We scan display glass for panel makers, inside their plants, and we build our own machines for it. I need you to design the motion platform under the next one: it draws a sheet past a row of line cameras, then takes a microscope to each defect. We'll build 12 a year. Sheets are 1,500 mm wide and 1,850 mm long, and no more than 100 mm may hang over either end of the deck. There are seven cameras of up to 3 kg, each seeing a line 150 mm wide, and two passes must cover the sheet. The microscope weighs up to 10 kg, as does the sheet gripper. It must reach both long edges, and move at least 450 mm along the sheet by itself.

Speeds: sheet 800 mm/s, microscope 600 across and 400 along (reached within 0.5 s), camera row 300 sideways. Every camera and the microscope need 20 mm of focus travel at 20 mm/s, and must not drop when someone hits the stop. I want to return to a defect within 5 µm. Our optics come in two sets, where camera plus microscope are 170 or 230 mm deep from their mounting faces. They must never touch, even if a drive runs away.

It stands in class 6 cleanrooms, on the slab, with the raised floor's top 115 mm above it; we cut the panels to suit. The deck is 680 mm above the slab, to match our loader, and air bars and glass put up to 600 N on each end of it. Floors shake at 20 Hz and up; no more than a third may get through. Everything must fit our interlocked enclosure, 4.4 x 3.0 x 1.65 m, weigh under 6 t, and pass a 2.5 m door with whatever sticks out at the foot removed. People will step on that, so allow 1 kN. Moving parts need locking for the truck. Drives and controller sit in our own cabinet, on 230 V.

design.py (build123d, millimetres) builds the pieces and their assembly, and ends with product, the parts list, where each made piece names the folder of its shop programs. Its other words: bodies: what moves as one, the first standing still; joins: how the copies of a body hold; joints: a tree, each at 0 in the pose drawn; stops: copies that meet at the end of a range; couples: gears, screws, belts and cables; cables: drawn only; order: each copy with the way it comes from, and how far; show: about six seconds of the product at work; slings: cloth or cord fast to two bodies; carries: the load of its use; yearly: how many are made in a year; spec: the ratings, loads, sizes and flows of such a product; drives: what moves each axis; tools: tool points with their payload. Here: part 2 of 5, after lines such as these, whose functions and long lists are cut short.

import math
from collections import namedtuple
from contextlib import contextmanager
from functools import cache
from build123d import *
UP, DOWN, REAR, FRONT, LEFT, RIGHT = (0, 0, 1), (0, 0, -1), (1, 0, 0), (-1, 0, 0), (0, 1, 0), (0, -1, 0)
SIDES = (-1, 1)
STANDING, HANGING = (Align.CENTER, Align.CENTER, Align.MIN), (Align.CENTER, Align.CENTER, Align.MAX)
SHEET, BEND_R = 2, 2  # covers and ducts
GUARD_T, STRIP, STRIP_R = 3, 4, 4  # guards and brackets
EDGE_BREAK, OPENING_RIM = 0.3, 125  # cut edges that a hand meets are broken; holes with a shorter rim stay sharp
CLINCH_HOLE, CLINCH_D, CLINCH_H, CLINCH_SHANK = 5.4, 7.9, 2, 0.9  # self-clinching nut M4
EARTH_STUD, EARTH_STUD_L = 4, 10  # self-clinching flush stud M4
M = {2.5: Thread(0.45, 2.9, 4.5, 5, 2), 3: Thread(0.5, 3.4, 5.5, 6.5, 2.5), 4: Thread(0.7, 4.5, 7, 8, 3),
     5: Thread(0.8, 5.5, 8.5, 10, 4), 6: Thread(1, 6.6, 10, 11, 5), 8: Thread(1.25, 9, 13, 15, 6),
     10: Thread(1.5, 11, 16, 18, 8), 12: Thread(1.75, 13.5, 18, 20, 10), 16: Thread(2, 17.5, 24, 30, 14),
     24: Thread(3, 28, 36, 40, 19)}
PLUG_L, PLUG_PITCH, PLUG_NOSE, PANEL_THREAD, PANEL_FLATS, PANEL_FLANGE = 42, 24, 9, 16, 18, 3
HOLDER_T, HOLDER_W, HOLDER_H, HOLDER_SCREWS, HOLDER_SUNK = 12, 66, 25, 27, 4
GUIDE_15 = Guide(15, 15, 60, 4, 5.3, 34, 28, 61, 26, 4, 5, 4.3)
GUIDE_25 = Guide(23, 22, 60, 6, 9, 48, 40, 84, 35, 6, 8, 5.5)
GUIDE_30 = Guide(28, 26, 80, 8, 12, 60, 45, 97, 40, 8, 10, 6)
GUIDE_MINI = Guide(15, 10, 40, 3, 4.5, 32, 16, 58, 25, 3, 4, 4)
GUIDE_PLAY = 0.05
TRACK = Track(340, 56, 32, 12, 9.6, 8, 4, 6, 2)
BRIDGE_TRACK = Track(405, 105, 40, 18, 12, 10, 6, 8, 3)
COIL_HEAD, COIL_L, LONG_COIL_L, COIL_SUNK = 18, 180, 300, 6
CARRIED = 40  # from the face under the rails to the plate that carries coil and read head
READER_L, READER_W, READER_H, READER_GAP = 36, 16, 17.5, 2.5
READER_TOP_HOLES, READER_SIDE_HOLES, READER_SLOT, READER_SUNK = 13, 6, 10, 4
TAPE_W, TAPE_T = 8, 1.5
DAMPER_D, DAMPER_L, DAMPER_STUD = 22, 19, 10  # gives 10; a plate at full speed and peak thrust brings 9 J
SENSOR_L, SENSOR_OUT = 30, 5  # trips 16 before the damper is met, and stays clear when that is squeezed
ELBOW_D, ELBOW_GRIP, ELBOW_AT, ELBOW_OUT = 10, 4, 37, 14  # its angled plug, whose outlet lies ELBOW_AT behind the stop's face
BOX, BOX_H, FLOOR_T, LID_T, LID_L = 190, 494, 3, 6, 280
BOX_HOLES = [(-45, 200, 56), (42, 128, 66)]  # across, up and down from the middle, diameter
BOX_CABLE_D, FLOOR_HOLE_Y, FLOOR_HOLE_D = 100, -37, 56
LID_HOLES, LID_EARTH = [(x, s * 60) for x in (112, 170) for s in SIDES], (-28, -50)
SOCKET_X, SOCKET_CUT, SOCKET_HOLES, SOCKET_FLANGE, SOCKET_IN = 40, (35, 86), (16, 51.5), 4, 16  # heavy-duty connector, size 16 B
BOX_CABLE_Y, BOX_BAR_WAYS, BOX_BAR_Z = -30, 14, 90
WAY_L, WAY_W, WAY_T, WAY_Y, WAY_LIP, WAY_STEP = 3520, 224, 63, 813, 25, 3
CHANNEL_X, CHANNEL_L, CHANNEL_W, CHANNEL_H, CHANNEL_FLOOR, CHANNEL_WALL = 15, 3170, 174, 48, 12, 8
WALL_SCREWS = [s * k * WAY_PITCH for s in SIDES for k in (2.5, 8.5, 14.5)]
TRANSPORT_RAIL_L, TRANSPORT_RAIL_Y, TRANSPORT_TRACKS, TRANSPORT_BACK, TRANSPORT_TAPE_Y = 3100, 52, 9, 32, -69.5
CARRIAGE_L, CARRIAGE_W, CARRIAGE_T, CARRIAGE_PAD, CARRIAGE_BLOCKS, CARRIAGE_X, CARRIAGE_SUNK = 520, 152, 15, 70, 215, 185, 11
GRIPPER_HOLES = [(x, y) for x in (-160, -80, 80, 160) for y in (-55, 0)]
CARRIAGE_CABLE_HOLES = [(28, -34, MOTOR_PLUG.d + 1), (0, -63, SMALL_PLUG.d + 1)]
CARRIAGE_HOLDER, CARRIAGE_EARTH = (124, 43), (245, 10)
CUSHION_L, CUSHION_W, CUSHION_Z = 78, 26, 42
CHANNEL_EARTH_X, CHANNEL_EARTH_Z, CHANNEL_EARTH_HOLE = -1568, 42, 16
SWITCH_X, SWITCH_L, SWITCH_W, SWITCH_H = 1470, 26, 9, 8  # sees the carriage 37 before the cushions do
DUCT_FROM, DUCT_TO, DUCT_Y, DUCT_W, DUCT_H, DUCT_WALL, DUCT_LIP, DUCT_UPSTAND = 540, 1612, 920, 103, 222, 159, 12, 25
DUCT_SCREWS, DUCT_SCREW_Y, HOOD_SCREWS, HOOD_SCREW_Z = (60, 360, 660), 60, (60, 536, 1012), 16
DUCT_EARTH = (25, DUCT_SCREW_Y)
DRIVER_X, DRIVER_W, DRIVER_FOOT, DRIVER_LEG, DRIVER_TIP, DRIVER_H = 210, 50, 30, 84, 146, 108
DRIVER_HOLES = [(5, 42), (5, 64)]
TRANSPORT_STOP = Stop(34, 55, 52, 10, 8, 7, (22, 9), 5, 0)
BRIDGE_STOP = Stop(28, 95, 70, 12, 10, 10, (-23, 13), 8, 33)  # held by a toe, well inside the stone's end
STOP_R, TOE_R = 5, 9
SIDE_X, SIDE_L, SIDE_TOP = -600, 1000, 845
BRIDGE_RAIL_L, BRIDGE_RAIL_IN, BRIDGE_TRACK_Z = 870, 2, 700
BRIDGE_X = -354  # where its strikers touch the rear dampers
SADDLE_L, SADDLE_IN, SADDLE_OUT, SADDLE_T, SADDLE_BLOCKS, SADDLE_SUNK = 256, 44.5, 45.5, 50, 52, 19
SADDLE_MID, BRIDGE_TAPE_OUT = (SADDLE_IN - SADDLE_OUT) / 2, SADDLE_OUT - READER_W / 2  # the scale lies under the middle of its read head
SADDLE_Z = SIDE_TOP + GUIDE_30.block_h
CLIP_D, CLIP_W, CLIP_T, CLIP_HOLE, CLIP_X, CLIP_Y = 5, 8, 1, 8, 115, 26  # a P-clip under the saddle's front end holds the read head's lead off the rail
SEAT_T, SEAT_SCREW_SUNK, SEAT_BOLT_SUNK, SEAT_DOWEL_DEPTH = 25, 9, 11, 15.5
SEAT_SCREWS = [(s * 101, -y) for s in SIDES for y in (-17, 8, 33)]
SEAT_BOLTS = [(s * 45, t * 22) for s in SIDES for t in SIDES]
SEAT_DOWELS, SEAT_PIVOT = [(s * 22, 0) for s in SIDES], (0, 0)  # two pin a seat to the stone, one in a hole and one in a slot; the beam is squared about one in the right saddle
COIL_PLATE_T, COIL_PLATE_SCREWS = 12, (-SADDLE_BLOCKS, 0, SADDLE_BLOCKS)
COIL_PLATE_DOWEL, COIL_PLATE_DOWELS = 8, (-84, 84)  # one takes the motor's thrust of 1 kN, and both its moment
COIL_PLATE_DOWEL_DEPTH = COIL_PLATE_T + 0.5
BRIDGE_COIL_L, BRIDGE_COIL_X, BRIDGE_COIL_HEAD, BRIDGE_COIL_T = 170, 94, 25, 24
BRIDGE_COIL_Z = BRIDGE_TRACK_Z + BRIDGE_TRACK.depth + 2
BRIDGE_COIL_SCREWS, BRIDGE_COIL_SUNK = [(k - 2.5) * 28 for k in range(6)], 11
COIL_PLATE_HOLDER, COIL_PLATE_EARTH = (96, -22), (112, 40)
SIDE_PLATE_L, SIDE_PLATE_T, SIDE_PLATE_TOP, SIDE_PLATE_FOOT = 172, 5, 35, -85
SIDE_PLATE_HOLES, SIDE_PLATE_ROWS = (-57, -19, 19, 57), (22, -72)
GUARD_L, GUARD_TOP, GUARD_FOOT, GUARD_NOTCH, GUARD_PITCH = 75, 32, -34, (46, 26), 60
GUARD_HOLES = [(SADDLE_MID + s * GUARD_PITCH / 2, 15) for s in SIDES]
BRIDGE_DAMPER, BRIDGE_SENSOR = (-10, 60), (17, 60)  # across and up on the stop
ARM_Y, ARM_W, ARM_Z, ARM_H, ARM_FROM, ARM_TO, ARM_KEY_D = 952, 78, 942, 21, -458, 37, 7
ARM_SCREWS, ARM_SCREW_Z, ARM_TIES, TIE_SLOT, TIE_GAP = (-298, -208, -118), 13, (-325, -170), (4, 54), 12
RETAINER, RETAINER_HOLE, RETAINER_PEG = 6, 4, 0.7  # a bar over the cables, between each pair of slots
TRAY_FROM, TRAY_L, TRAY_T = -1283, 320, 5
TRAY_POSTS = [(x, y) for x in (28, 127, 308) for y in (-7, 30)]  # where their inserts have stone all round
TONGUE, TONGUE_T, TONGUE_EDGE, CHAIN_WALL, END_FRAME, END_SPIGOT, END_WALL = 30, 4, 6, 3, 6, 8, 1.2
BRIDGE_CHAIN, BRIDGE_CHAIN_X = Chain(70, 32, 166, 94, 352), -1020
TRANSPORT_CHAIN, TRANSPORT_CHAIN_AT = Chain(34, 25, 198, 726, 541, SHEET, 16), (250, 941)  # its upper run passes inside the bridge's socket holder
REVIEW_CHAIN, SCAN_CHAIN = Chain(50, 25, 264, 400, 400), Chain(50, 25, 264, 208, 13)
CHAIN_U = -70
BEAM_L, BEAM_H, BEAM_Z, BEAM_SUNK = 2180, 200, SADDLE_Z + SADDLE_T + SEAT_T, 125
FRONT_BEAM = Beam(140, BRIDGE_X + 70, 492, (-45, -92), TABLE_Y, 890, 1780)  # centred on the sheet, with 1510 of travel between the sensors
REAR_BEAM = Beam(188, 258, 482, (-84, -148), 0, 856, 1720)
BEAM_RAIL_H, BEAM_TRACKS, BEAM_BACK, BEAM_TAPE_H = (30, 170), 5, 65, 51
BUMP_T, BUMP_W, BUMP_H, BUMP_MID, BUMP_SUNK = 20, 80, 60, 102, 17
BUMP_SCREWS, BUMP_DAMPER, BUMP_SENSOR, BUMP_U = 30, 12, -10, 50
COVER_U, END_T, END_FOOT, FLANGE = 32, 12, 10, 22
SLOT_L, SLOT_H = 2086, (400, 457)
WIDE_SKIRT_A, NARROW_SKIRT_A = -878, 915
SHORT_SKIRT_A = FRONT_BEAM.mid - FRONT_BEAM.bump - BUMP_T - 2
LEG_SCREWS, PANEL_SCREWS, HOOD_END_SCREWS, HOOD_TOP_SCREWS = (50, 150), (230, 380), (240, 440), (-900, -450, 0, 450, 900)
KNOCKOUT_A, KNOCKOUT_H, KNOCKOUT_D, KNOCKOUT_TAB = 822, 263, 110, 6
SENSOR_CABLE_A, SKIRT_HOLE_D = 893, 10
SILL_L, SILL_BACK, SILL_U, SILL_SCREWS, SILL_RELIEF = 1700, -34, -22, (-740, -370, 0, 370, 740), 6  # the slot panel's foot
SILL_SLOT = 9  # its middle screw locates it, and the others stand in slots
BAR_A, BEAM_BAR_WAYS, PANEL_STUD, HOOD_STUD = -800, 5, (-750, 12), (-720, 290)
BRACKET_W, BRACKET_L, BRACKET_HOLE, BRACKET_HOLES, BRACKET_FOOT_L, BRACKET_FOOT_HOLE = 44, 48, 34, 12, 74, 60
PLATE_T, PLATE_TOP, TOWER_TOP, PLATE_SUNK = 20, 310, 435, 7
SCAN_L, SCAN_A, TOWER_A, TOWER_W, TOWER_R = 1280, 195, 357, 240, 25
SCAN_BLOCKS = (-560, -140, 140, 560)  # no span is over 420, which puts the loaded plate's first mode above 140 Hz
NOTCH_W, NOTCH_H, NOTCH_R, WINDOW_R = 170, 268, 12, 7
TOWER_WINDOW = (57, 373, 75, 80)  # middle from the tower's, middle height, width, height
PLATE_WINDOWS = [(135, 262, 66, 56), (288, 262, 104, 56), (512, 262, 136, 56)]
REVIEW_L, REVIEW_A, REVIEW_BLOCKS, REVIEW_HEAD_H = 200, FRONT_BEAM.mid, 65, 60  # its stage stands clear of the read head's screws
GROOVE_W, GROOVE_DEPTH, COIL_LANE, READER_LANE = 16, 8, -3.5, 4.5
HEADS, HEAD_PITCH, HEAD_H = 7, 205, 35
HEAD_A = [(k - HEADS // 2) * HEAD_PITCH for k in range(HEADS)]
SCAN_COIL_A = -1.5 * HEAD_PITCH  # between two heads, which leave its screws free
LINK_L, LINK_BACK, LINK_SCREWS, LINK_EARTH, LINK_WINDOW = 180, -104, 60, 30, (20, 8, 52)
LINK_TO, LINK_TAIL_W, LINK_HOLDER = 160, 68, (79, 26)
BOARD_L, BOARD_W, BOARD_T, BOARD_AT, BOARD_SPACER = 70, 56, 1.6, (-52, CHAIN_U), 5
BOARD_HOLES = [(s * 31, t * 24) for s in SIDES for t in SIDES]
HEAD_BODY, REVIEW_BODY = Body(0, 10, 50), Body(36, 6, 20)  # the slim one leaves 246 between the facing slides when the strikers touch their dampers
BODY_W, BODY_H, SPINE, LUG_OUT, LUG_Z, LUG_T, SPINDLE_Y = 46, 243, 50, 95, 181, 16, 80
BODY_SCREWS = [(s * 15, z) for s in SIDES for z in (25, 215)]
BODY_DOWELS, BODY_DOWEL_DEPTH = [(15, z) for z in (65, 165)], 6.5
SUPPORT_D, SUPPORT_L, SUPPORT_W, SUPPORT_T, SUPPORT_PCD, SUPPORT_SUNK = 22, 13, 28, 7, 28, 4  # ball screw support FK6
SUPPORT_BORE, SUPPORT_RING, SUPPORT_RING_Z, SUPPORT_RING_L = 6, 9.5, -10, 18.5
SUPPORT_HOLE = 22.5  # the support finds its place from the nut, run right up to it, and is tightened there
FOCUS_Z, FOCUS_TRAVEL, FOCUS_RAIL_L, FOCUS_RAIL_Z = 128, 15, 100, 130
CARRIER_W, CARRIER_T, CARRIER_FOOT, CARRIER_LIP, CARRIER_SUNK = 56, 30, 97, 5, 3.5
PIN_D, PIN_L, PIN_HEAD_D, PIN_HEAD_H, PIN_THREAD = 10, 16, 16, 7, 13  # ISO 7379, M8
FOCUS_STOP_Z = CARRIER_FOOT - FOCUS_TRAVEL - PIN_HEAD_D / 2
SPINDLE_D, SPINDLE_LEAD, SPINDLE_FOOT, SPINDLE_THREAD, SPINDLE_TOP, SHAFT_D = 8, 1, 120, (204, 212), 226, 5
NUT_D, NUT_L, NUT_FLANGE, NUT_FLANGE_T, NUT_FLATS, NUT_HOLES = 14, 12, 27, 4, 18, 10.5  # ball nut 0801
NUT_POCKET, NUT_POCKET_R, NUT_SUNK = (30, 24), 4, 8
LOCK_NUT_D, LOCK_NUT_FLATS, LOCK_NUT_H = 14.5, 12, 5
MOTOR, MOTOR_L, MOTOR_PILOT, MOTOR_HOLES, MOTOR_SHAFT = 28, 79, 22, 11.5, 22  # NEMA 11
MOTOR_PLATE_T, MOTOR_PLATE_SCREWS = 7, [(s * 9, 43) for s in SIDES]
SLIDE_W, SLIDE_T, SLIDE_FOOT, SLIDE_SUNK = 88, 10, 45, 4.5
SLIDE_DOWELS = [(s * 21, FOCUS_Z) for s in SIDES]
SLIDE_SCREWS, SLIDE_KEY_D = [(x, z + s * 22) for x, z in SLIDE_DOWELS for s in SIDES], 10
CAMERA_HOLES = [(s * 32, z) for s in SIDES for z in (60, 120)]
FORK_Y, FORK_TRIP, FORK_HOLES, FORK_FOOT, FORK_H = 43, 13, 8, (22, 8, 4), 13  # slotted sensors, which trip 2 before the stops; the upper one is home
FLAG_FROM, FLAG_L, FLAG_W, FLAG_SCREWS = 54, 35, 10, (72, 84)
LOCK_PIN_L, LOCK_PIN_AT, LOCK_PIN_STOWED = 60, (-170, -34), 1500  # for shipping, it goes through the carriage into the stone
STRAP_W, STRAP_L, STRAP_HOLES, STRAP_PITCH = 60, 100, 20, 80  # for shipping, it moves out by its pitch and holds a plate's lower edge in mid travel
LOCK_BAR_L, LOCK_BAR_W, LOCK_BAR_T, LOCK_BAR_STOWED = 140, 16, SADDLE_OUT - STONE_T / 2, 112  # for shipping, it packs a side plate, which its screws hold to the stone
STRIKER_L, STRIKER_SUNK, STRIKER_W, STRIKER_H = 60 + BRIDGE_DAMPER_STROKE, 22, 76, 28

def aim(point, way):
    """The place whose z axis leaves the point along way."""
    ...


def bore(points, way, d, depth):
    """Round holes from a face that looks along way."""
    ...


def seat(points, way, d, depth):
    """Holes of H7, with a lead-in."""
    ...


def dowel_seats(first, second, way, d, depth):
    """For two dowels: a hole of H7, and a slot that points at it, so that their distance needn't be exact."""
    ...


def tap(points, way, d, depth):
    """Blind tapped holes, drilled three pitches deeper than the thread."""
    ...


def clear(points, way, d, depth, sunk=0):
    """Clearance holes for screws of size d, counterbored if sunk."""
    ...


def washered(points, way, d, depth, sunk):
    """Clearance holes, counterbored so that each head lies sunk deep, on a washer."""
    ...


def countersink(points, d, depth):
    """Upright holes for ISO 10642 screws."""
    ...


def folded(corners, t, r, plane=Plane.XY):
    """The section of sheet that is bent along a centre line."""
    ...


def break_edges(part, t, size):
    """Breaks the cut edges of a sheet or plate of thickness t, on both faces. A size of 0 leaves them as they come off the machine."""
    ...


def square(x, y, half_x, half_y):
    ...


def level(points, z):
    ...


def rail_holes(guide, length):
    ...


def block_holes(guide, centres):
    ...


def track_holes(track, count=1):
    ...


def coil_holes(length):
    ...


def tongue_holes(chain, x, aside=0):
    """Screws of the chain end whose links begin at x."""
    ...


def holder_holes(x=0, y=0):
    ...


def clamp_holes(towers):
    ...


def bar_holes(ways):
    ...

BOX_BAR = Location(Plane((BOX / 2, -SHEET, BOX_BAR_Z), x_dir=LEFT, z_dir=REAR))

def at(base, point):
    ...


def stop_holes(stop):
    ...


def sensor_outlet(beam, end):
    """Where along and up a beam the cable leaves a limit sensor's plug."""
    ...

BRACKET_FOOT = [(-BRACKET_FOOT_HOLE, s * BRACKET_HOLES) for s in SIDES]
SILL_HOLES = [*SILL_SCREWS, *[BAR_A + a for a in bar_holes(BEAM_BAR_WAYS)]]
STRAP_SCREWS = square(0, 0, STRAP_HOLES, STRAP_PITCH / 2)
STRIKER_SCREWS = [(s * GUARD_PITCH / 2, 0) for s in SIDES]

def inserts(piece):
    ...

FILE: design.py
# ---------------------------------------------------------------- connector boxes
@cache
def make_box(edge=EDGE_BREAK):
    mid = (BOX - SHEET) / 2
    with BuildPart() as box:
        extrude(folded([(-BOX / 2, mid), (mid, mid), (mid, -BOX / 2)], SHEET, BEND_R), amount=BOX_H / 2, both=True)
        bore([(BOX / 2, BOX_CABLE_Y, 0)], REAR, BOX_CABLE_D, SHEET)
        bore([at(BOX_BAR, (x, 0, 0)) for x in bar_holes(BOX_BAR_WAYS)], REAR, CLINCH_HOLE, SHEET)
        with Locations(*[(s * SOCKET_X, mid, 0) for s in SIDES]):
            Box(SOCKET_CUT[0], SHEET, SOCKET_CUT[1], mode=Mode.SUBTRACT)
        clear([(x, BOX / 2, z) for s in SIDES for x, z in square(s * SOCKET_X, 0, *SOCKET_HOLES)], LEFT, 4, SHEET)
        break_edges(box.part, SHEET, edge)
    return box.part


@cache
def make_box_face(edge=EDGE_BREAK):
    # A plate of its own, as a U of this depth would strike the brake's ram
    with BuildPart() as plate:
        with Locations((-BOX / 2, -SHEET / 2, 0)):
            Box(SHEET, BOX - SHEET, BOX_H, align=(Align.MIN, Align.CENTER, Align.CENTER))
        for y, z, d in BOX_HOLES:
            bore([(-BOX / 2, y, s * z) for s in SIDES], FRONT, d, SHEET)
        break_edges(plate.part, SHEET, edge)
    return plate.part


@cache
def make_box_lid():
    """Runs on past the box as the tongue by which this hangs."""
    with BuildPart() as plate:
        with BuildSketch():
            with Locations((-BOX / 2, 0)):
                RectangleRounded(LID_L, BOX, 1, align=(Align.MIN, Align.CENTER))
        extrude(amount=LID_T)
        clear(level(LID_HOLES, LID_T), UP, 5, LID_T)
        bore([(*LID_EARTH, LID_T)], UP, 4, LID_T)
    return plate.part


@cache
def make_box_floor():
    with BuildPart() as plate:
        with BuildSketch() as outline:
            with Locations((0, -SHEET / 2)):
                Rectangle(BOX - 2 * SHEET, BOX - SHEET)
            fillet(outline.vertices().group_by(Axis.Y)[-1], BEND_R + 0.5)
        extrude(amount=FLOOR_T)
        bore([(0, FLOOR_HOLE_Y, FLOOR_T)], UP, FLOOR_HOLE_D, FLOOR_T)
    return plate.part


# ---------------------------------------------------------------- transport axis
TRANSPORT_BLOCKS = square(0, 0, CARRIAGE_BLOCKS, TRANSPORT_RAIL_Y)
TRANSPORT_COIL_Y = TRANSPORT_BACK - TRACK.depth - 1 - COIL_HEAD / 2


@cache
def make_channel_wall():
    """Only a guard: rails, scale and magnets lie on the stone."""
    with BuildPart() as wall:
        Box(CHANNEL_L, CHANNEL_WALL, CHANNEL_H, align=STANDING)
        clear([(x - CHANNEL_X, 0, CHANNEL_H) for x in WALL_SCREWS], UP, 4, CHANNEL_H)
        tap([(end * SWITCH_X, 0, CHANNEL_H) for end in SIDES], UP, 3, 10)
        bore([(CHANNEL_EARTH_X, CHANNEL_WALL / 2, CHANNEL_EARTH_Z)], LEFT, 4, CHANNEL_WALL)
    return wall.part


@cache
def make_carriage():
    top, pad = CARRIED + CARRIAGE_T, CARRIED - GUIDE_15.block_h
    with BuildPart() as carriage:
        with BuildSketch(Plane.XY.offset(GUIDE_15.block_h)):
            RectangleRounded(CARRIAGE_L, CARRIAGE_W, 3)
        extrude(amount=pad + CARRIAGE_T)
        with Locations((0, 0, CARRIED)):
            Box(CARRIAGE_L - 2 * CARRIAGE_PAD, CARRIAGE_W, pad, align=HANGING, mode=Mode.SUBTRACT)
            Box(CARRIAGE_L, 2 * TRANSPORT_RAIL_Y - GUIDE_15.block_w, pad, align=HANGING, mode=Mode.SUBTRACT)
        clear(level(block_holes(GUIDE_15, TRANSPORT_BLOCKS), top), UP, 4, pad + CARRIAGE_T, CARRIAGE_SUNK)
        clear([(x, TRANSPORT_COIL_Y, top) for x in coil_holes(LONG_COIL_L)], UP, 4, CARRIAGE_T, 5)
        clear([(s * READER_TOP_HOLES, TRANSPORT_TAPE_Y, top) for s in SIDES], UP, 3, CARRIAGE_T, READER_SUNK)
        bore(level(GRIPPER_HOLES, top), UP, 6, CARRIAGE_T)
        tap([(DRIVER_X + x, y, top) for x, y in DRIVER_HOLES], UP, 5, 11)
        tap(level([CARRIAGE_EARTH, *holder_holes(*CARRIAGE_HOLDER)], top), UP, 4, 10.5)
        bore([(*LOCK_PIN_AT, top)], UP, PIN_D + 0.5, CARRIAGE_T)
        for x, y, d in CARRIAGE_CABLE_HOLES:
            bore([(x, y, top)], UP, d, CARRIAGE_T)
    return carriage.part


@cache
def make_chain_driver():
    """Takes the chain's end along with the carriage."""
    half = STRIP / 2
    with BuildPart() as driver:
        extrude(folded([(DRIVER_FOOT, half), (DRIVER_LEG - half, half), (DRIVER_LEG - half, DRIVER_H - half), (DRIVER_TIP, DRIVER_H - half)], STRIP, STRIP_R, Plane.YZ), amount=DRIVER_W / 2, both=True)
        clear(level(DRIVER_HOLES, STRIP), UP, 5, STRIP)
        bore([(x, TRANSPORT_CHAIN_AT[1] - WAY_Y + y, DRIVER_H) for x, y in tongue_holes(TRANSPORT_CHAIN, DRIVER_W / 2)], UP, 4, STRIP)
    return driver.part


def gusseted_stop(stop):
    """A wall on a foot, braced by two webs. The wall's face is at x = 0."""
    with BuildPart() as block:
        with BuildSketch(Plane.XZ) as profile:
            Polygon((0, 0), (stop.base, 0), (stop.base, stop.floor + STOP_R), (stop.wall, stop.h), (0, stop.h), align=None)
            if stop.toe:
                Rectangle(stop.toe, stop.floor, align=(Align.MAX, Align.MIN))
                fillet(profile.vertices().sort_by_distance((0, stop.floor, 0))[0], TOE_R)
        extrude(amount=stop.w / 2, both=True)
        with BuildSketch(Plane.YZ.offset(stop.wall)):
            with Locations((0, stop.floor + stop.h / 2 + STOP_R)):
                RectangleRounded(stop.w - 2 * stop.web, stop.h + 2 * STOP_R, STOP_R)
        extrude(amount=stop.base, mode=Mode.SUBTRACT)
        clear(level(stop_holes(stop), stop.floor), UP, stop.screw, stop.floor)
    return block.part


@cache
def make_transport_stop():
    with BuildPart() as stop:
        add(gusseted_stop(TRANSPORT_STOP))
        clear([(TRANSPORT_STOP.wall, 0, CUSHION_Z)], REAR, 6, TRANSPORT_STOP.wall)
    return stop.part


@cache
def make_duct_base(edge=EDGE_BREAK):
    half, far = SHEET / 2, DUCT_W - SHEET
    with BuildPart() as base:
        extrude(folded([(half, DUCT_WALL), (half, half), (far - half, half), (far - half, DUCT_UPSTAND)], SHEET, BEND_R, Plane.YZ), amount=DUCT_TO - DUCT_FROM - SHEET, dir=REAR)
        clear([(x, DUCT_SCREW_Y, SHEET) for x in DUCT_SCREWS], UP, 5, SHEET)
        clear([(*DUCT_EARTH, SHEET)], UP, 4, SHEET)
        bore([(x, far, HOOD_SCREW_Z) for x in HOOD_SCREWS], LEFT, CLINCH_HOLE, SHEET)
        break_edges(base.part, SHEET, edge)
    return base.part


@cache
def make_duct_hood(edge=EDGE_BREAK):
    half = SHEET / 2
    with BuildPart() as hood:
        extrude(folded([(half, DUCT_H - DUCT_LIP), (half, DUCT_H - half), (DUCT_W - half, DUCT_H - half), (DUCT_W - half, 0)], SHEET, BEND_R, Plane.YZ), amount=DUCT_TO - DUCT_FROM - SHEET, dir=REAR)
        clear([(x, DUCT_W, HOOD_SCREW_Z) for x in HOOD_SCREWS], LEFT, 4, SHEET)
        break_edges(hood.part, SHEET, edge)
    return hood.part


@cache
def make_duct_end():
    with BuildPart() as plate:
        with BuildSketch(Plane.YZ):
            RectangleRounded(DUCT_W, DUCT_H, BEND_R + SHEET, align=Align.MIN)
        extrude(amount=SHEET)
    return plate.part


# ---------------------------------------------------------------- bridge axis
def saddle_block(t):
    with BuildPart() as block:
        with BuildSketch():
            with Locations((0, SADDLE_MID)):
                RectangleRounded(SADDLE_L, SADDLE_IN + SADDLE_OUT, 2)
        extrude(amount=t)
    return block.part


BRIDGE_BLOCKS = [(s * SADDLE_BLOCKS, BRIDGE_RAIL_IN) for s in SIDES]


@cache
def make_saddle():
    with BuildPart() as saddle:
        add(saddle_block(SADDLE_T))
        clear(level(block_holes(GUIDE_30, BRIDGE_BLOCKS), SADDLE_T), UP, 8, SADDLE_T, SADDLE_SUNK)
        tap(level(SEAT_SCREWS, SADDLE_T), UP, 8, 17)
        seat([(*SEAT_PIVOT, SADDLE_T)], UP, 10, SEAT_DOWEL_DEPTH)
        dowel_seats(*[(x, SADDLE_IN, SADDLE_T / 2) for x in COIL_PLATE_DOWELS], LEFT, COIL_PLATE_DOWEL, COIL_PLATE_DOWEL_DEPTH)
        tap([(x, SADDLE_IN, SADDLE_T / 2) for x in COIL_PLATE_SCREWS], LEFT, 6, 15)
        tap([(x, -SADDLE_OUT, SIDE_PLATE_ROWS[0]) for x in SIDE_PLATE_HOLES], RIGHT, 5, 13)
        for end in SIDES:
            tap([(end * SADDLE_L / 2, y, z) for y, z in GUARD_HOLES], (end, 0, 0), 5, 11)
            tap([(end * (CLIP_X - CLIP_HOLE), CLIP_Y, 0)], DOWN, 3, 8)
    return saddle.part


@cache
def make_beam_seat():
    """Pinned to the stone. On the saddle it has 1 of play all round, until the beam is square and its screws are tightened from above."""
    with BuildPart() as plate:
        add(saddle_block(SEAT_T))
        washered(level(SEAT_SCREWS, SEAT_T), UP, 8, SEAT_T, SEAT_SCREW_SUNK)
        clear(level(SEAT_BOLTS, 0), DOWN, 10, SEAT_T, SEAT_BOLT_SUNK)
        dowel_seats(*level(SEAT_DOWELS, SEAT_T), UP, 10, SEAT_DOWEL_DEPTH)
        seat([(*SEAT_PIVOT, 0)], DOWN, 10, SEAT_DOWEL_DEPTH)
    return plate.part


@cache
def make_coil_plate(edge=EDGE_BREAK):
    """Hangs the bridge's coil from the saddle; a finger backs the chain's arm. x and z count from the middle of the saddle's underside."""
    foot, top, shoulder = BRIDGE_COIL_Z - SADDLE_Z, ARM_Z + ARM_H - SADDLE_Z, SIDE_TOP - SADDLE_Z
    rear, front, tip = BRIDGE_COIL_X + BRIDGE_COIL_L / 2, ARM_SCREWS[-1] + 18, ARM_SCREWS[0] - 12
    with BuildPart() as plate:
        with BuildSketch(Plane.XZ) as outline:
            Polygon((tip, top), (tip, top - ARM_H), (front, top - ARM_H), (front, 0), (rear - BRIDGE_COIL_L, foot), (rear, foot), (rear, shoulder), (SADDLE_L / 2 - 10, top), align=None)
            fillet(outline.vertices(), 6)
        extrude(amount=COIL_PLATE_T / 2, both=True)
        break_edges(plate.part, COIL_PLATE_T, edge)
        face = COIL_PLATE_T / 2
        clear([(x, face, SADDLE_T / 2) for x in COIL_PLATE_SCREWS], LEFT, 6, COIL_PLATE_T)
        bore([(BRIDGE_COIL_X + x, face, foot + BRIDGE_COIL_HEAD / 2) for x in BRIDGE_COIL_SCREWS], LEFT, 6, COIL_PLATE_T)
        bore([(x, face, ARM_Z + ARM_SCREW_Z - SADDLE_Z) for x in ARM_SCREWS], LEFT, 4, COIL_PLATE_T)
        bore([(COIL_PLATE_EARTH[0], face, COIL_PLATE_EARTH[1])], LEFT, 4, COIL_PLATE_T)
        bore([(x, face, z) for x, z in holder_holes(*COIL_PLATE_HOLDER)], LEFT, 4, COIL_PLATE_T)
        bore([(x, face, SADDLE_T / 2) for x in COIL_PLATE_DOWELS], LEFT, COIL_PLATE_DOWEL, COIL_PLATE_T)
    return plate.part


BRIDGE_READER_Z = READER_GAP + READER_H / 2 - GUIDE_30.block_h


@cache
def make_side_plate():
    """Holds the read head under the saddle's outer edge. For shipping, the lock bar and its screws hold its lower edge to the stone."""
    with BuildPart() as plate:
        with BuildSketch(Plane.XZ):
            with Locations((0, (SIDE_PLATE_TOP + SIDE_PLATE_FOOT) / 2)):
                RectangleRounded(SIDE_PLATE_L, SIDE_PLATE_TOP - SIDE_PLATE_FOOT, 2)
        extrude(amount=SIDE_PLATE_T)
        clear([(x, 0, z) for x in SIDE_PLATE_HOLES for z in SIDE_PLATE_ROWS], LEFT, 5, SIDE_PLATE_T)
        clear([(s * READER_SIDE_HOLES, 0, BRIDGE_READER_Z) for s in SIDES], LEFT, 3, SIDE_PLATE_T)
    return plate.part


@cache
def make_lock_bar():
    with BuildPart() as bar:
        with BuildSketch():
            RectangleRounded(LOCK_BAR_L, LOCK_BAR_W, 2)
        extrude(amount=LOCK_BAR_T)
        clear([(x, 0, LOCK_BAR_T) for x in SIDE_PLATE_HOLES], UP, 5, LOCK_BAR_T)
    return bar.part


@cache
def make_striker():
    with BuildPart() as block:
        with BuildSketch():
            RectangleRounded(STRIKER_W, STRIKER_H, 2)
        extrude(amount=STRIKER_L)
        clear(level(STRIKER_SCREWS, STRIKER_L), UP, 5, STRIKER_L, STRIKER_SUNK)
    return block.part


@cache
def make_socket_holder():
    """Holds two sockets, whose plugs come from -x."""
    with BuildPart() as block:
        Box(HOLDER_T, HOLDER_W, HOLDER_H, align=STANDING)
        bore([(HOLDER_T / 2, s * PLUG_PITCH / 2, HOLDER_H / 2) for s in SIDES], REAR, PANEL_THREAD, HOLDER_T)  # M16 x 1.5
        clear(level(holder_holes(), HOLDER_H), UP, 4, HOLDER_H, HOLDER_SUNK)
    return block.part


@cache
def make_guard():
    half, wide = GUARD_T / 2, (SADDLE_IN + SADDLE_OUT - GUARD_T) / 2
    with BuildPart() as guard:
        extrude(folded([(-GUARD_L, -wide), (-half, -wide), (-half, wide), (-GUARD_L, wide)], GUARD_T, GUARD_T, Plane.XY.offset(GUARD_FOOT)), amount=GUARD_TOP - GUARD_FOOT, dir=UP)
        with Locations((-half, 0, GUARD_FOOT)):
            Box(GUARD_T, *GUARD_NOTCH, align=STANDING, mode=Mode.SUBTRACT)
        clear([(0, y - SADDLE_MID, z) for y, z in GUARD_HOLES], REAR, 5, GUARD_T)
    return guard.part


@cache
def make_bridge_stop():
    with BuildPart() as stop:
        add(gusseted_stop(BRIDGE_STOP))
        bore([(0, *BRIDGE_DAMPER)], FRONT, 6, BRIDGE_STOP.wall)
        bore([(0, *BRIDGE_SENSOR)], FRONT, 8, BRIDGE_STOP.wall)  # M8 x 1
    return stop.part


ARM_CHAIN_X = BRIDGE_CHAIN_X - BRIDGE_CHAIN.lower + BRIDGE_CHAIN.upper - BRIDGE_X
ARM_NUTS = tongue_holes(BRIDGE_CHAIN, ARM_CHAIN_X + TONGUE)


def chain_arm(side, edge):
    half, wide = SHEET / 2, (ARM_W - SHEET) / 2
    with BuildPart() as arm:
        extrude(folded([(-wide, ARM_H), (-wide, half), (wide, half), (wide, ARM_H)], SHEET, BEND_R, Plane.YZ.offset(ARM_FROM)), amount=ARM_TO - ARM_FROM, dir=REAR)
        with Locations(*[(x + s * TIE_GAP / 2, 0, 0) for x in ARM_TIES for s in SIDES]):  # slots for cable ties
            Box(*TIE_SLOT, SHEET, align=STANDING, mode=Mode.SUBTRACT)
        clear([(x, side * ARM_W / 2, ARM_SCREW_Z) for x in ARM_SCREWS], (0, side, 0), 4, SHEET)
        bore([(x, -side * ARM_W / 2, ARM_SCREW_Z) for x in ARM_SCREWS], (0, -side, 0), ARM_KEY_D, SHEET)  # let a key at those screws
        bore([(x, ARM_W / 2, ARM_SCREW_Z) for x in ARM_TIES], LEFT, RETAINER_HOLE, ARM_W)
        bore(level(ARM_NUTS, SHEET), UP, CLINCH_HOLE, SHEET)
        break_edges(arm.part, SHEET, edge)
    return arm.part


@cache
def make_right_arm(edge=EDGE_BREAK):
    return chain_arm(-1, edge)


@cache
def make_left_arm(edge=EDGE_BREAK):
    return chain_arm(1, edge)


def chain_tray(side, edge):
    with BuildPart() as tray:
        with BuildSketch():
            with Locations((TRAY_L / 2, 0)):
                RectangleRounded(TRAY_L, ARM_W, 2)
        extrude(amount=TRAY_T)
        countersink([(x, side * y, TRAY_T) for x, y in TRAY_POSTS], 5, TRAY_T)
        bore(level(tongue_holes(BRIDGE_CHAIN, BRIDGE_CHAIN_X - TRAY_FROM + TONGUE), TRAY_T), UP, 4, TRAY_T)
        break_edges(tray.part, TRAY_T, edge)
    return tray.part


@cache
def make_right_tray(edge=EDGE_BREAK):
    return chain_tray(-1, edge)


@cache
def make_left_tray(edge=EDGE_BREAK):
    return chain_tray(1, edge)


# ---------------------------------------------------------------- cross axes and their covers
PLATE_FACE = CARRIED + PLATE_T
BEAM_COIL_H = BEAM_BACK + TRACK.depth + 1 + COIL_HEAD / 2
SCAN_BLOCK_AT = [(a, h) for a in SCAN_BLOCKS for h in BEAM_RAIL_H]
REVIEW_BLOCK_AT = [(s * REVIEW_BLOCKS, h) for s in SIDES for h in BEAM_RAIL_H]
GROOVE_FOOT = {"coil": BEAM_COIL_H + 2, "reader": BEAM_TAPE_H - GROOVE_W / 2}


def plate_details(blocks, heads, head_h, coil, reader, towers):
    """What both plates have: fixings for blocks, coil, read head, heads, links, lock strap and lead clamps, and cable grooves in the back."""
    clear(level(block_holes(GUIDE_25, blocks), PLATE_FACE), UP, 6, PLATE_T, PLATE_SUNK)
    clear([(coil + a, BEAM_COIL_H, PLATE_FACE) for a in coil_holes(COIL_L)], UP, 4, PLATE_T, COIL_SUNK)
    clear([(reader + s * READER_TOP_HOLES, BEAM_TAPE_H, PLATE_FACE) for s in SIDES], UP, 3, PLATE_T, READER_SUNK)
    bore([(a - x, head_h + z, PLATE_FACE) for a in heads for x, z in BODY_SCREWS], UP, 5, PLATE_T)
    seat([(a - x, head_h + z, PLATE_FACE) for a in heads for x, z in BODY_DOWELS], UP, 4, BODY_DOWEL_DEPTH)
    tap([(a + s * LINK_SCREWS, TOWER_TOP, CARRIED + PLATE_T / 2) for a in towers for s in SIDES], LEFT, 5, 11)
    tap([(towers[0] + LINK_EARTH, TOWER_TOP, CARRIED + PLATE_T / 2)], LEFT, 4, 9)
    tap([(s * STRAP_HOLES, 0, CARRIED + PLATE_T / 2) for s in SIDES], RIGHT, 6, 14)
    tap(level(clamp_holes(towers), CARRIED), DOWN, 3, 8)
    for a in towers:
        foot, top = GROOVE_FOOT["reader" if a == reader else "coil"], TOWER_TOP + GROOVE_W
        with BuildSketch(Plane.XY.offset(CARRIED)) as groove:
            with Locations((a, (foot + top) / 2)):
                SlotOverall(top - foot, GROOVE_W, rotation=90)
        extrude(groove.sketch, amount=GROOVE_DEPTH, mode=Mode.SUBTRACT)


def tower_windows(a, inset=0):
    x, h, w, tall = TOWER_WINDOW
    with Locations(*[(a + s * (x - inset), h) for s in SIDES]):
        RectangleRounded(w - inset, tall, WINDOW_R, mode=Mode.SUBTRACT)


@cache
def make_head_plate():
    with BuildPart() as plate:
        with BuildSketch(Plane.XY.offset(CARRIED)) as outline:
            Rectangle(SCAN_L, PLATE_TOP, align=(Align.CENTER, Align.MIN))
            with Locations(*[(s * TOWER_A, PLATE_TOP) for s in SIDES]):
                Rectangle(TOWER_W, TOWER_TOP - PLATE_TOP, align=(Align.CENTER, Align.MIN))
            with Locations((0, NOTCH_H)):
                Rectangle(NOTCH_W, PLATE_TOP, align=(Align.CENTER, Align.MIN), mode=Mode.SUBTRACT)
            fillet([v for v in outline.vertices() if abs(v.Y - PLATE_TOP) < 1 and NOTCH_W / 2 + 1 < abs(v.X) < SCAN_L / 2 - 1], TOWER_R)
            fillet([v for v in outline.vertices() if abs(v.Y - NOTCH_H) < 1], NOTCH_R)
            for s in SIDES:
                tower_windows(s * TOWER_A)
                for a, h, w, tall in PLATE_WINDOWS:
                    with Locations((s * a, h)):
                        RectangleRounded(w, tall, WINDOW_R, mode=Mode.SUBTRACT)
        extrude(amount=PLATE_T)
        plate_details(SCAN_BLOCK_AT, HEAD_A, HEAD_H, SCAN_COIL_A, TOWER_A, (-TOWER_A, TOWER_A))
    return plate.part


@cache
def make_review_plate():
    with BuildPart() as plate:
        with BuildSketch(Plane.XY.offset(CARRIED)):
            RectangleRounded(REVIEW_L, TOWER_TOP, 3, align=(Align.CENTER, Align.MIN))
            tower_windows(0, 8)
        extrude(amount=PLATE_T)
        plate_details(REVIEW_BLOCK_AT, [0], REVIEW_HEAD_H, 0, 0, [0])
    return plate.part

@cache
def make_lock_strap():
    with BuildPart() as strap:
        with BuildSketch():
            RectangleRounded(STRAP_W, STRAP_L, 4)
        extrude(amount=STRIP)
        clear(level(STRAP_SCREWS, STRIP), UP, 6, STRIP)
    return strap.part


@cache
def make_reader_spacer():
    foot = READER_GAP + READER_H
    with BuildPart() as spacer:
        with BuildSketch(Plane.XY.offset(foot)):
            RectangleRounded(READER_L, READER_W, 1)
            with Locations((0, READER_W / 2)):  # lets the cable out
                SlotOverall(READER_W + READER_SLOT - 2, READER_SLOT, rotation=90, mode=Mode.SUBTRACT)
        extrude(amount=CARRIED - foot)
        clear([(s * READER_TOP_HOLES, 0, CARRIED) for s in SIDES], UP, 3, CARRIED - foot)
    return spacer.part


@cache
def make_beam_stop():
    with BuildPart() as stop:
        with BuildSketch(Plane.YZ):
            RectangleRounded(BUMP_W, BUMP_H, 2, align=(Align.CENTER, Align.MIN))
        extrude(amount=BUMP_T)
        clear([(BUMP_T / 2, s * BUMP_SCREWS, BUMP_H) for s in SIDES], UP, 6, BUMP_H, BUMP_SUNK)
        tap([(0, BUMP_DAMPER, BUMP_U)], FRONT, 6, 12)
        bore([(0, BUMP_SENSOR, BUMP_U)], FRONT, 8, BUMP_T)  # M8 x 1
    return stop.part


@cache
def make_link_plate():
    """Reaches from a tower through the cover's slot, and carries the chain's end, two sockets and a junction board. y is u of the beam, negated."""
    wide, start, end = LINK_WINDOW
    with BuildPart() as plate:
        with BuildSketch() as outline:
            with Locations((0, -LINK_BACK)):
                Rectangle(LINK_L, PLATE_FACE - LINK_BACK, align=(Align.CENTER, Align.MAX))
                Rectangle(LINK_TO, LINK_TAIL_W, align=(Align.MIN, Align.MAX))
            fillet(outline.vertices(), 3)
            with Locations((0, -(start + end) / 2)):
                RectangleRounded(wide, end - start, 5, mode=Mode.SUBTRACT)
        extrude(amount=STRIP)
        clear([(s * LINK_SCREWS, -CARRIED - PLATE_T / 2, STRIP) for s in SIDES], UP, 5, STRIP)
        clear([(LINK_EARTH, -CARRIED - PLATE_T / 2, STRIP)], UP, 4, STRIP)
        bore([(a, -CHAIN_U + y, STRIP) for a, y in tongue_holes(REVIEW_CHAIN, LINK_TO)], UP, 4, STRIP)
        bore(level(holder_holes(*LINK_HOLDER), STRIP), UP, 4, STRIP)
        bore([(BOARD_AT[0] + x, y - BOARD_AT[1], STRIP) for x, y in BOARD_HOLES], UP, 3, STRIP)
    return plate.part


@cache
def make_junction_board():
    with BuildPart() as board:
        with BuildSketch():
            Rectangle(BOARD_L, BOARD_W)
            with Locations(*BOARD_HOLES):
                Circle(1.6, mode=Mode.SUBTRACT)
        extrude(amount=BOARD_T)
    return board.part


HOOD_TOP_U = COVER_U - 13


def hood(beam, knockouts, edge):
    """Top and plain face of a beam's cover."""
    half = SHEET / 2
    with BuildPart() as cover:
        extrude(folded([(BEAM_H, half - beam.w), (beam.cover - half, half - beam.w), (beam.cover - half, COVER_U)], SHEET, BEND_R, Plane.YZ), amount=BEAM_L / 2, both=True)
        clear([(s * (BEAM_L - END_T) / 2, h, -beam.w) for s in SIDES for h in HOOD_END_SCREWS], DOWN, 4, SHEET)
        clear([(a, beam.cover, HOOD_TOP_U) for a in HOOD_TOP_SCREWS], LEFT, 4, SHEET)
        bore([(*HOOD_STUD, -beam.w)], DOWN, EARTH_STUD, SHEET)
        if knockouts:
            with BuildSketch(Plane.XY.offset(-beam.w)):
                with Locations(*[(s * KNOCKOUT_A, KNOCKOUT_H) for s in SIDES]):
                    Circle(KNOCKOUT_D / 2)
                    Circle(KNOCKOUT_D / 2 - SHEET, mode=Mode.SUBTRACT)
                    Rectangle(KNOCKOUT_TAB, KNOCKOUT_D + 2, mode=Mode.SUBTRACT)
            extrude(amount=SHEET, mode=Mode.SUBTRACT)
        break_edges(cover.part, SHEET, edge)
    return cover.part


@cache
def make_front_hood(edge=EDGE_BREAK):
    return hood(FRONT_BEAM, True, edge)


@cache
def make_rear_hood(edge=EDGE_BREAK):
    return hood(REAR_BEAM, False, edge)


def slot_panel(beam, edge):
    """The cover's face behind the moving plate. Its sill is screwed to the beam's top."""
    u, top, sill = COVER_U - SHEET / 2, beam.cover - SHEET * 1.5, BEAM_H + SHEET / 2
    with BuildPart() as panel:
        extrude(folded([(sill, SILL_BACK), (sill, u), (top, u), (top, COVER_U - FLANGE)], SHEET, BEND_R, Plane.YZ), amount=BEAM_L / 2, both=True)
        for end, outer in ((-1, Align.MIN), (1, Align.MAX)):
            with Locations((end * BEAM_L / 2, BEAM_H, COVER_U)):
                Box((BEAM_L - SILL_L) / 2, SILL_RELIEF, COVER_U - SILL_BACK, align=(outer, Align.MIN, Align.MAX), mode=Mode.SUBTRACT)
        clear([(0, BEAM_H + SHEET, SILL_U)], LEFT, 4, SHEET)
        with BuildSketch(Plane.XZ.offset(-BEAM_H - SHEET)) as slots:
            with Locations(*[(a, SILL_U) for a in SILL_HOLES if a]):
                SlotOverall(SILL_SLOT, M[4].clear)
        extrude(slots.sketch, amount=SHEET, mode=Mode.SUBTRACT)
        bore([(PANEL_STUD[0], BEAM_H + SHEET, PANEL_STUD[1])], LEFT, EARTH_STUD, SHEET)
        with BuildSketch(Plane.XY.offset(COVER_U)):
            with Locations((0, sum(SLOT_H) / 2)):
                RectangleRounded(SLOT_L, SLOT_H[1] - SLOT_H[0], 2)
        extrude(amount=-SHEET, mode=Mode.SUBTRACT)
        clear([(s * (BEAM_L - END_T) / 2, h, COVER_U) for s in SIDES for h in PANEL_SCREWS], UP, 4, SHEET)
        bore([(a, beam.cover - SHEET, HOOD_TOP_U) for a in HOOD_TOP_SCREWS], LEFT, CLINCH_HOLE, SHEET)
        break_edges(panel.part, SHEET, edge)
    return panel.part


@cache
def make_front_slot_panel(edge=EDGE_BREAK):
    return slot_panel(FRONT_BEAM, edge)


@cache
def make_rear_slot_panel(edge=EDGE_BREAK):
    return slot_panel(REAR_BEAM, edge)


def cover_end(beam):
    top, back, face, step = beam.cover - SHEET, SHEET - beam.w, COVER_U - SHEET, COVER_U - FLANGE - 1
    with BuildPart() as plate:
        with BuildSketch(Plane.YZ) as outline:
            Polygon((END_FOOT, 0), (BEAM_H, 0), (BEAM_H, back), (top, back), (top, step), (top - SHEET, step), (top - SHEET, face), (END_FOOT, face), align=None)
            fillet([v for v in outline.vertices() if v.X > top - 3 and abs(v.Y - step) > 1], BEND_R + 1)
        extrude(amount=END_T / 2, both=True)
        bore([(END_T / 2, BEAM_H + BRACKET_HOLE, CHAIN_U + s * BRACKET_HOLES) for s in SIDES], REAR, 4, END_T)
        tap([(0, h, face) for h in LEG_SCREWS + PANEL_SCREWS], UP, 4, 10)
        tap([(0, h, back) for h in HOOD_END_SCREWS], DOWN, 4, 10)
    return plate.part


@cache
def make_front_cover_end():
    return cover_end(FRONT_BEAM)


@cache
def make_rear_cover_end():
    return cover_end(REAR_BEAM)


@cache
def make_cover_bracket():
    """Holds a cover's end from inside, so that the stone's inserts lie well in from its edge."""
    half = STRIP / 2
    with BuildPart() as bracket:
        extrude(folded([(-BRACKET_FOOT_L, half), (-half, half), (-half, BRACKET_L)], STRIP, STRIP_R, Plane.XZ), amount=BRACKET_W / 2, both=True)
        clear(level(BRACKET_FOOT, STRIP), UP, 5, STRIP)
        clear([(0, s * BRACKET_HOLES, BRACKET_HOLE) for s in SIDES], REAR, 4, STRIP)
    return bracket.part


def skirt(start, holes=()):
    """Covers the beam's face from start to the nearer end."""
    end = math.copysign(1, start)
    with BuildPart() as plate:
        with BuildSketch(Plane.XY.offset(COVER_U)):
            with Locations(((start + end * BEAM_L / 2) / 2, END_FOOT)):
                RectangleRounded(BEAM_L / 2 - abs(start), BEAM_H + SILL_RELIEF - END_FOOT - 1, 1, align=(Align.CENTER, Align.MIN))
        extrude(amount=-SHEET)
        clear([(end * (BEAM_L - END_T) / 2, h, COVER_U) for h in LEG_SCREWS], UP, 4, SHEET)
        if holes:
            bore(level(holes, COVER_U), UP, SKIRT_HOLE_D, SHEET)
    return plate.part


@cache
def make_wide_skirt():
    return skirt(WIDE_SKIRT_A, [sensor_outlet(REAR_BEAM, -1)])


@cache
def make_short_skirt():
    return skirt(SHORT_SKIRT_A, [sensor_outlet(FRONT_BEAM, -1)])


@cache
def make_narrow_skirt():
    return skirt(NARROW_SKIRT_A)


# ---------------------------------------------------------------- focus stage
LUG_TOP = LUG_Z + LUG_T
CARRIER_Y, CARRIER_TOP = SPINE + GUIDE_MINI.block_h, LUG_Z - FOCUS_TRAVEL
CARRIER_FACE, NUT_Z = CARRIER_Y + CARRIER_T, CARRIER_TOP - NUT_SUNK
CARRIER_SCREWS = block_holes(GUIDE_MINI, [(0, FOCUS_Z)])
SUPPORT_SCREWS = square(0, 0, SUPPORT_PCD / math.sqrt(8), SUPPORT_PCD / math.sqrt(8))
FORK_Z = [FOCUS_Z + s * (FORK_TRIP + FLAG_W / 2) for s in SIDES]
MOTOR_Z = BODY_H + MOTOR_PLATE_T
SLIDE_FACE = CARRIER_FACE + SLIDE_T


def focus_body(kind):
    spine = SPINE - kind.back
    with BuildPart() as body:
        with Locations((0, kind.back, 0)):
            Box(BODY_W, spine, BODY_H, align=(Align.CENTER, Align.MIN, Align.MIN))
        with Locations((0, SPINE, LUG_Z)):
            Box(BODY_W, LUG_OUT - SPINE, LUG_T, align=(Align.CENTER, Align.MIN, Align.MIN))
        bore([(0, SPINDLE_Y, LUG_TOP)], UP, SUPPORT_HOLE, LUG_T)
        tap([(x, SPINDLE_Y + y, LUG_TOP) for x, y in SUPPORT_SCREWS], UP, 3, 8)
        tap(level(MOTOR_PLATE_SCREWS, BODY_H), UP, 4, 10)
        tap([(0, SPINE, FOCUS_RAIL_Z + z) for z in rail_holes(GUIDE_MINI, FOCUS_RAIL_L)], LEFT, 3, 8)
        tap([(0, SPINE, FOCUS_STOP_Z)], LEFT, 8, PIN_THREAD + 2)
        tap([(-BODY_W / 2, FORK_Y, z + s * FORK_HOLES) for z in FORK_Z for s in SIDES], FRONT, 3, 8)
        clear([(x, SPINE, z) for x, z in BODY_SCREWS], LEFT, 5, spine, kind.sunk)
        dowel_seats(*[(x, kind.back, z) for x, z in BODY_DOWELS], RIGHT, 4, BODY_DOWEL_DEPTH)
    return body.part


@cache
def make_focus_body():
    return focus_body(HEAD_BODY)


@cache
def make_review_body():
    return focus_body(REVIEW_BODY)


@cache
def make_nut_carrier():
    """A lip squares it on the guide block's reference edge; its rim is the upper stop."""
    tall = CARRIER_TOP - CARRIER_FOOT
    with BuildPart() as carrier:
        with Locations((CARRIER_W / 2, CARRIER_Y, CARRIER_FOOT)):
            Box(CARRIER_W, CARRIER_T, tall, align=(Align.MAX, Align.MIN, Align.MIN))
            Box((CARRIER_W - GUIDE_MINI.block_w) / 2, CARRIER_LIP, tall, align=(Align.MAX, Align.MAX, Align.MIN))
        with BuildSketch(Plane.XY.offset(NUT_Z)):
            with Locations((0, SPINDLE_Y)):
                RectangleRounded(*NUT_POCKET, NUT_POCKET_R)
        extrude(amount=NUT_SUNK, mode=Mode.SUBTRACT)
        seat([(0, SPINDLE_Y, NUT_Z)], UP, NUT_D, NUT_L + 1)
        bore([(0, SPINDLE_Y, NUT_Z)], UP, SPINDLE_D + 1, tall)
        tap([(s * NUT_HOLES, SPINDLE_Y, NUT_Z) for s in SIDES], UP, 3, 8)
        clear([(x, CARRIER_FACE, z) for x, z in CARRIER_SCREWS], LEFT, 3, CARRIER_T, CARRIER_SUNK)
        tap([(x, CARRIER_FACE, z) for x, z in SLIDE_SCREWS], LEFT, 4, 12)
        seat([(x, CARRIER_FACE, z) for x, z in SLIDE_DOWELS], LEFT, 4, BODY_DOWEL_DEPTH)
        tap([(-CARRIER_W / 2, y, FOCUS_Z) for y in FLAG_SCREWS], FRONT, 3, 7)
    return carrier.part


@cache
def make_focus_slide():
    with BuildPart() as slide:
        with BuildSketch(Plane.XZ.offset(-SLIDE_FACE)):
            with Locations((0, SLIDE_FOOT)):
                RectangleRounded(SLIDE_W, BODY_H - SLIDE_FOOT, 3, align=(Align.CENTER, Align.MIN))
        extrude(amount=SLIDE_T)
        clear([(x, SLIDE_FACE, z) for x, z in SLIDE_SCREWS], LEFT, 4, SLIDE_T, SLIDE_SUNK)
        dowel_seats(*[(x, CARRIER_FACE, z) for x, z in SLIDE_DOWELS], RIGHT, 4, BODY_DOWEL_DEPTH)
        bore([(x, SLIDE_FACE, z) for x, z in CAMERA_HOLES], LEFT, 5, SLIDE_T)
        bore([(x, SLIDE_FACE, z) for x, z in BODY_SCREWS if z > SLIDE_FOOT], LEFT, SLIDE_KEY_D, SLIDE_T)  # let the body's screws through
    return slide.part


@cache
def make_motor_plate():
    with BuildPart() as plate:
        with BuildSketch():
            with Locations((0, REVIEW_BODY.back)):
                RectangleRounded(MOTOR + 4, LUG_OUT - REVIEW_BODY.back, 2, align=(Align.CENTER, Align.MIN))
        extrude(amount=MOTOR_PLATE_T)
        seat([(0, SPINDLE_Y, MOTOR_PLATE_T)], UP, MOTOR_PILOT, MOTOR_PLATE_T)
        clear(level(square(0, SPINDLE_Y, MOTOR_HOLES, MOTOR_HOLES), MOTOR_PLATE_T), UP, 2.5, MOTOR_PLATE_T)
        clear(level(MOTOR_PLATE_SCREWS, MOTOR_PLATE_T), UP, 4, MOTOR_PLATE_T)
    return plate.part


@cache
def make_sensor_flag():
    with BuildPart() as flag:
        with BuildSketch():
            with Locations((0, FLAG_FROM)):
                RectangleRounded(FLAG_W, FLAG_L, 1, align=(Align.CENTER, Align.MIN))
        extrude(amount=SHEET)
        clear([(0, y, SHEET) for y in FLAG_SCREWS], UP, 3, SHEET)
    return flag.part


# ---------------------------------------------------------------- bought units
def rail_section(guide, play=0):
    w, top, waist = guide.w / 2 + play, guide.h + play, guide.w / 8
    half = [(w, 0), (w, 0.42 * guide.h), (w - waist, 0.52 * guide.h), (w - waist, 0.66 * guide.h), (w, 0.76 * guide.h), (w, top)]
    return half + [(-y, z) for y, z in reversed(half)]


@cache
def make_rail(guide, length):
    with BuildPart() as rail:
        with BuildSketch(Plane.YZ):
            Polygon(*rail_section(guide), align=None)
        extrude(amount=length / 2, both=True)
        clear([(x, 0, guide.h) for x in rail_holes(guide, length)], UP, guide.screw, guide.h, guide.sunk)
    return rail.part


@cache
def make_block(guide, name):
    tall = guide.block_h - guide.gap
    with BuildPart() as block:
        with Locations((0, 0, guide.gap)):
            Box(0.72 * guide.block_l, guide.block_w, tall, align=STANDING)
            Box(guide.block_l, guide.block_w - 1, tall - 0.6, align=STANDING)  # end caps and wipers
        with BuildSketch(Plane.YZ):
            Polygon(*rail_section(guide, GUIDE_PLAY), align=None)
        extrude(amount=guide.block_l, both=True, mode=Mode.SUBTRACT)
        inserts(name)
    return block.part


@cache
def make_magnet_track(track, name):
    """Lies flat, with its back at y = 0 and its gap open to +y."""
    with BuildPart() as segment:
        Box(track.length, track.depth, track.thick, align=(Align.CENTER, Align.MIN, Align.MIN))
        with Locations((0, track.back, track.thick / 2)):
            Box(track.length, track.depth, track.gap, align=(Align.CENTER, Align.MIN, Align.CENTER), mode=Mode.SUBTRACT)
        clear([(x, track.back / 2, track.thick) for x in track_holes(track)], UP, track.screw, track.thick, track.sunk)
        inserts(name)
    return segment.part


@cache
def make_coil(length, name):
    with BuildPart() as coil:
        with Locations((0, TRACK.back + 1, TRACK.thick / 2)):
            Box(length, TRACK.depth - TRACK.back, TRACK.blade, align=(Align.CENTER, Align.MIN, Align.CENTER))
        with Locations((0, TRACK.depth + 1, CARRIED)):
            Box(length, COIL_HEAD, CARRIED - 2, align=(Align.CENTER, Align.MIN, Align.MAX))
        inserts(name)
    return coil.part


BRIDGE_COIL_SEAT = COIL_PLATE_T + 2


@cache
def make_bridge_coil():
    track, head = BRIDGE_TRACK, BRIDGE_COIL_Z - BRIDGE_TRACK_Z
    with BuildPart() as coil:
        with Locations((0, track.back + 2, track.thick / 2)):
            Box(BRIDGE_COIL_L, head - track.back - 2, track.blade, align=(Align.CENTER, Align.MIN, Align.CENTER))
        with Locations((0, head, BRIDGE_COIL_SEAT)):
            Box(BRIDGE_COIL_L, BRIDGE_COIL_HEAD, BRIDGE_COIL_T, align=(Align.CENTER, Align.MIN, Align.MIN))
        clear([(x, head + BRIDGE_COIL_HEAD / 2, BRIDGE_COIL_SEAT + BRIDGE_COIL_T) for x in BRIDGE_COIL_SCREWS], UP, 6, BRIDGE_COIL_T, BRIDGE_COIL_SUNK)
    return coil.part


@cache
def make_tape(length):
    with BuildPart() as tape:
        Box(length, TAPE_W, TAPE_T, align=STANDING)
    return tape.part


@cache
def make_read_head():
    with BuildPart() as head:
        with Locations((0, 0, READER_GAP)):
            Box(READER_L, READER_W, READER_H, align=STANDING)
        inserts("Read head")
    return head.part


@cache
def make_damper(d, length):
    with BuildPart() as damper:
        Cylinder(d / 2, length, align=STANDING)
        fillet(damper.edges().filter_by(GeomType.CIRCLE), 3)
        Cylinder(3, DAMPER_STUD, align=HANGING)
    return damper.part


@cache
def make_shoulder_screw(length):
    with BuildPart() as screw:
        Cylinder(4, PIN_THREAD, align=HANGING)
        Cylinder(PIN_D / 2, length, align=STANDING)
        with Locations((0, 0, length)):
            Cylinder(PIN_HEAD_D / 2, PIN_HEAD_H, align=STANDING)
        with BuildSketch(Plane.XY.offset(length + PIN_HEAD_H)):
            RegularPolygon(2.5, 6, major_radius=False)
        extrude(amount=-4, mode=Mode.SUBTRACT)
    return screw.part


@cache
def make_lock_nut():
    with BuildPart() as nut:
        with BuildSketch():
            Circle(LOCK_NUT_D / 2)
            Rectangle(LOCK_NUT_FLATS, LOCK_NUT_FLATS, mode=Mode.INTERSECT)
        extrude(amount=LOCK_NUT_H)
        bore([(0, 0, LOCK_NUT_H)], UP, SUPPORT_BORE, LOCK_NUT_H)
        with BuildSketch(Plane.XZ.offset(-LOCK_NUT_FLATS / 2)):  # socket of its set screw
            with Locations((0, LOCK_NUT_H / 2)):
                RegularPolygon(0.75, 6, major_radius=False)
        extrude(amount=1.5, mode=Mode.SUBTRACT)
    return nut.part


@cache
def make_support_housing():
    """Holds a pair of angular-contact bearings, preloaded and clamped by their maker."""
    with BuildPart() as housing:
        with BuildSketch() as flange:
            Rectangle(SUPPORT_W, SUPPORT_W)
            chamfer(flange.vertices(), 1)
        extrude(amount=SUPPORT_T)
        Cylinder(SUPPORT_D / 2, SUPPORT_L, align=HANGING)
        bore([(0, 0, SUPPORT_T)], UP, SUPPORT_RING + 0.1, SUPPORT_T + SUPPORT_L)
        clear(level(SUPPORT_SCREWS, SUPPORT_T), UP, 3, SUPPORT_T, SUPPORT_SUNK)
    return housing.part


@cache
def make_earth_stud():
    with BuildPart() as stud:
        Cylinder(EARTH_STUD / 2, EARTH_STUD_L, align=STANDING)
    return stud.part


@cache
def make_clinch_nut():
    with BuildPart() as nut:
        Cylinder(CLINCH_D / 2, CLINCH_H, align=STANDING)
        Cylinder(CLINCH_HOLE / 2, CLINCH_SHANK, align=HANGING)
        bore([(0, 0, CLINCH_H)], UP, 4, CLINCH_H + CLINCH_SHANK)
    return nut.part


@cache
def make_cushion():
    with BuildPart() as cushion:
        Box(CUSHION_L, CUSHION_W, CUSHION_W, align=(Align.MAX, Align.CENTER, Align.CENTER))
        fillet(cushion.edges().filter_by(Axis.X), 4)
        inserts("Front cushion")
    return cushion.part


@cache
def make_limit_sensor():
    with BuildPart() as sensor:
        with Locations((0, 0, SENSOR_OUT)):
            Cylinder(4, SENSOR_L, align=HANGING)
        with BuildSketch():
            RegularPolygon(6.5, 6, major_radius=False)  # its lock nut
        extrude(amount=4)
    return sensor.part


@cache
def make_limit_switch():
    with BuildPart() as switch:
        Box(SWITCH_L, SWITCH_W, SWITCH_H, align=STANDING)
        clear([(0, 0, SWITCH_H)], UP, 3, SWITCH_H)
        with Locations((SWITCH_L / 2, 0, SWITCH_H / 2)):  # its socket
            Box(5, 7, 4, align=(Align.MAX, Align.CENTER, Align.CENTER), mode=Mode.SUBTRACT)
    return switch.part


@cache
def make_fork_sensor():
    """Its slot opens toward +y."""
    with BuildPart() as sensor:
        Box(*FORK_FOOT, align=STANDING)
        with Locations((0, -FORK_FOOT[1] / 2, 0)):
            Box(6, 21, FORK_H, align=(Align.CENTER, Align.MIN, Align.MIN))
        with Locations((0, FLAG_FROM - FORK_Y - 2, (CARRIER_W - BODY_W + SHEET) / 2)):
            Box(6, 8, 6, align=(Align.CENTER, Align.MIN, Align.CENTER), mode=Mode.SUBTRACT)
        clear([(s * FORK_HOLES, 0, FORK_FOOT[2]) for s in SIDES], UP, 3, FORK_FOOT[2])
    return sensor.part


@cache
def make_sensor_plug():
    """Screws on to a limit sensor's tail, until its seal bears on the end. Its cable leaves toward +x."""
    tail = SENSOR_OUT - SENSOR_L
    with BuildPart() as plug:
        with Locations((0, 0, tail + ELBOW_GRIP)):
            Cylinder(ELBOW_D / 2, tail + ELBOW_GRIP + ELBOW_AT + ELBOW_D / 2, align=HANGING)
        with Locations(aim((0, 0, -ELBOW_AT), REAR)):
            Cylinder(4, ELBOW_OUT, align=STANDING)
        bore([(0, 0, tail + ELBOW_GRIP)], UP, 8, ELBOW_GRIP)
    return plug.part
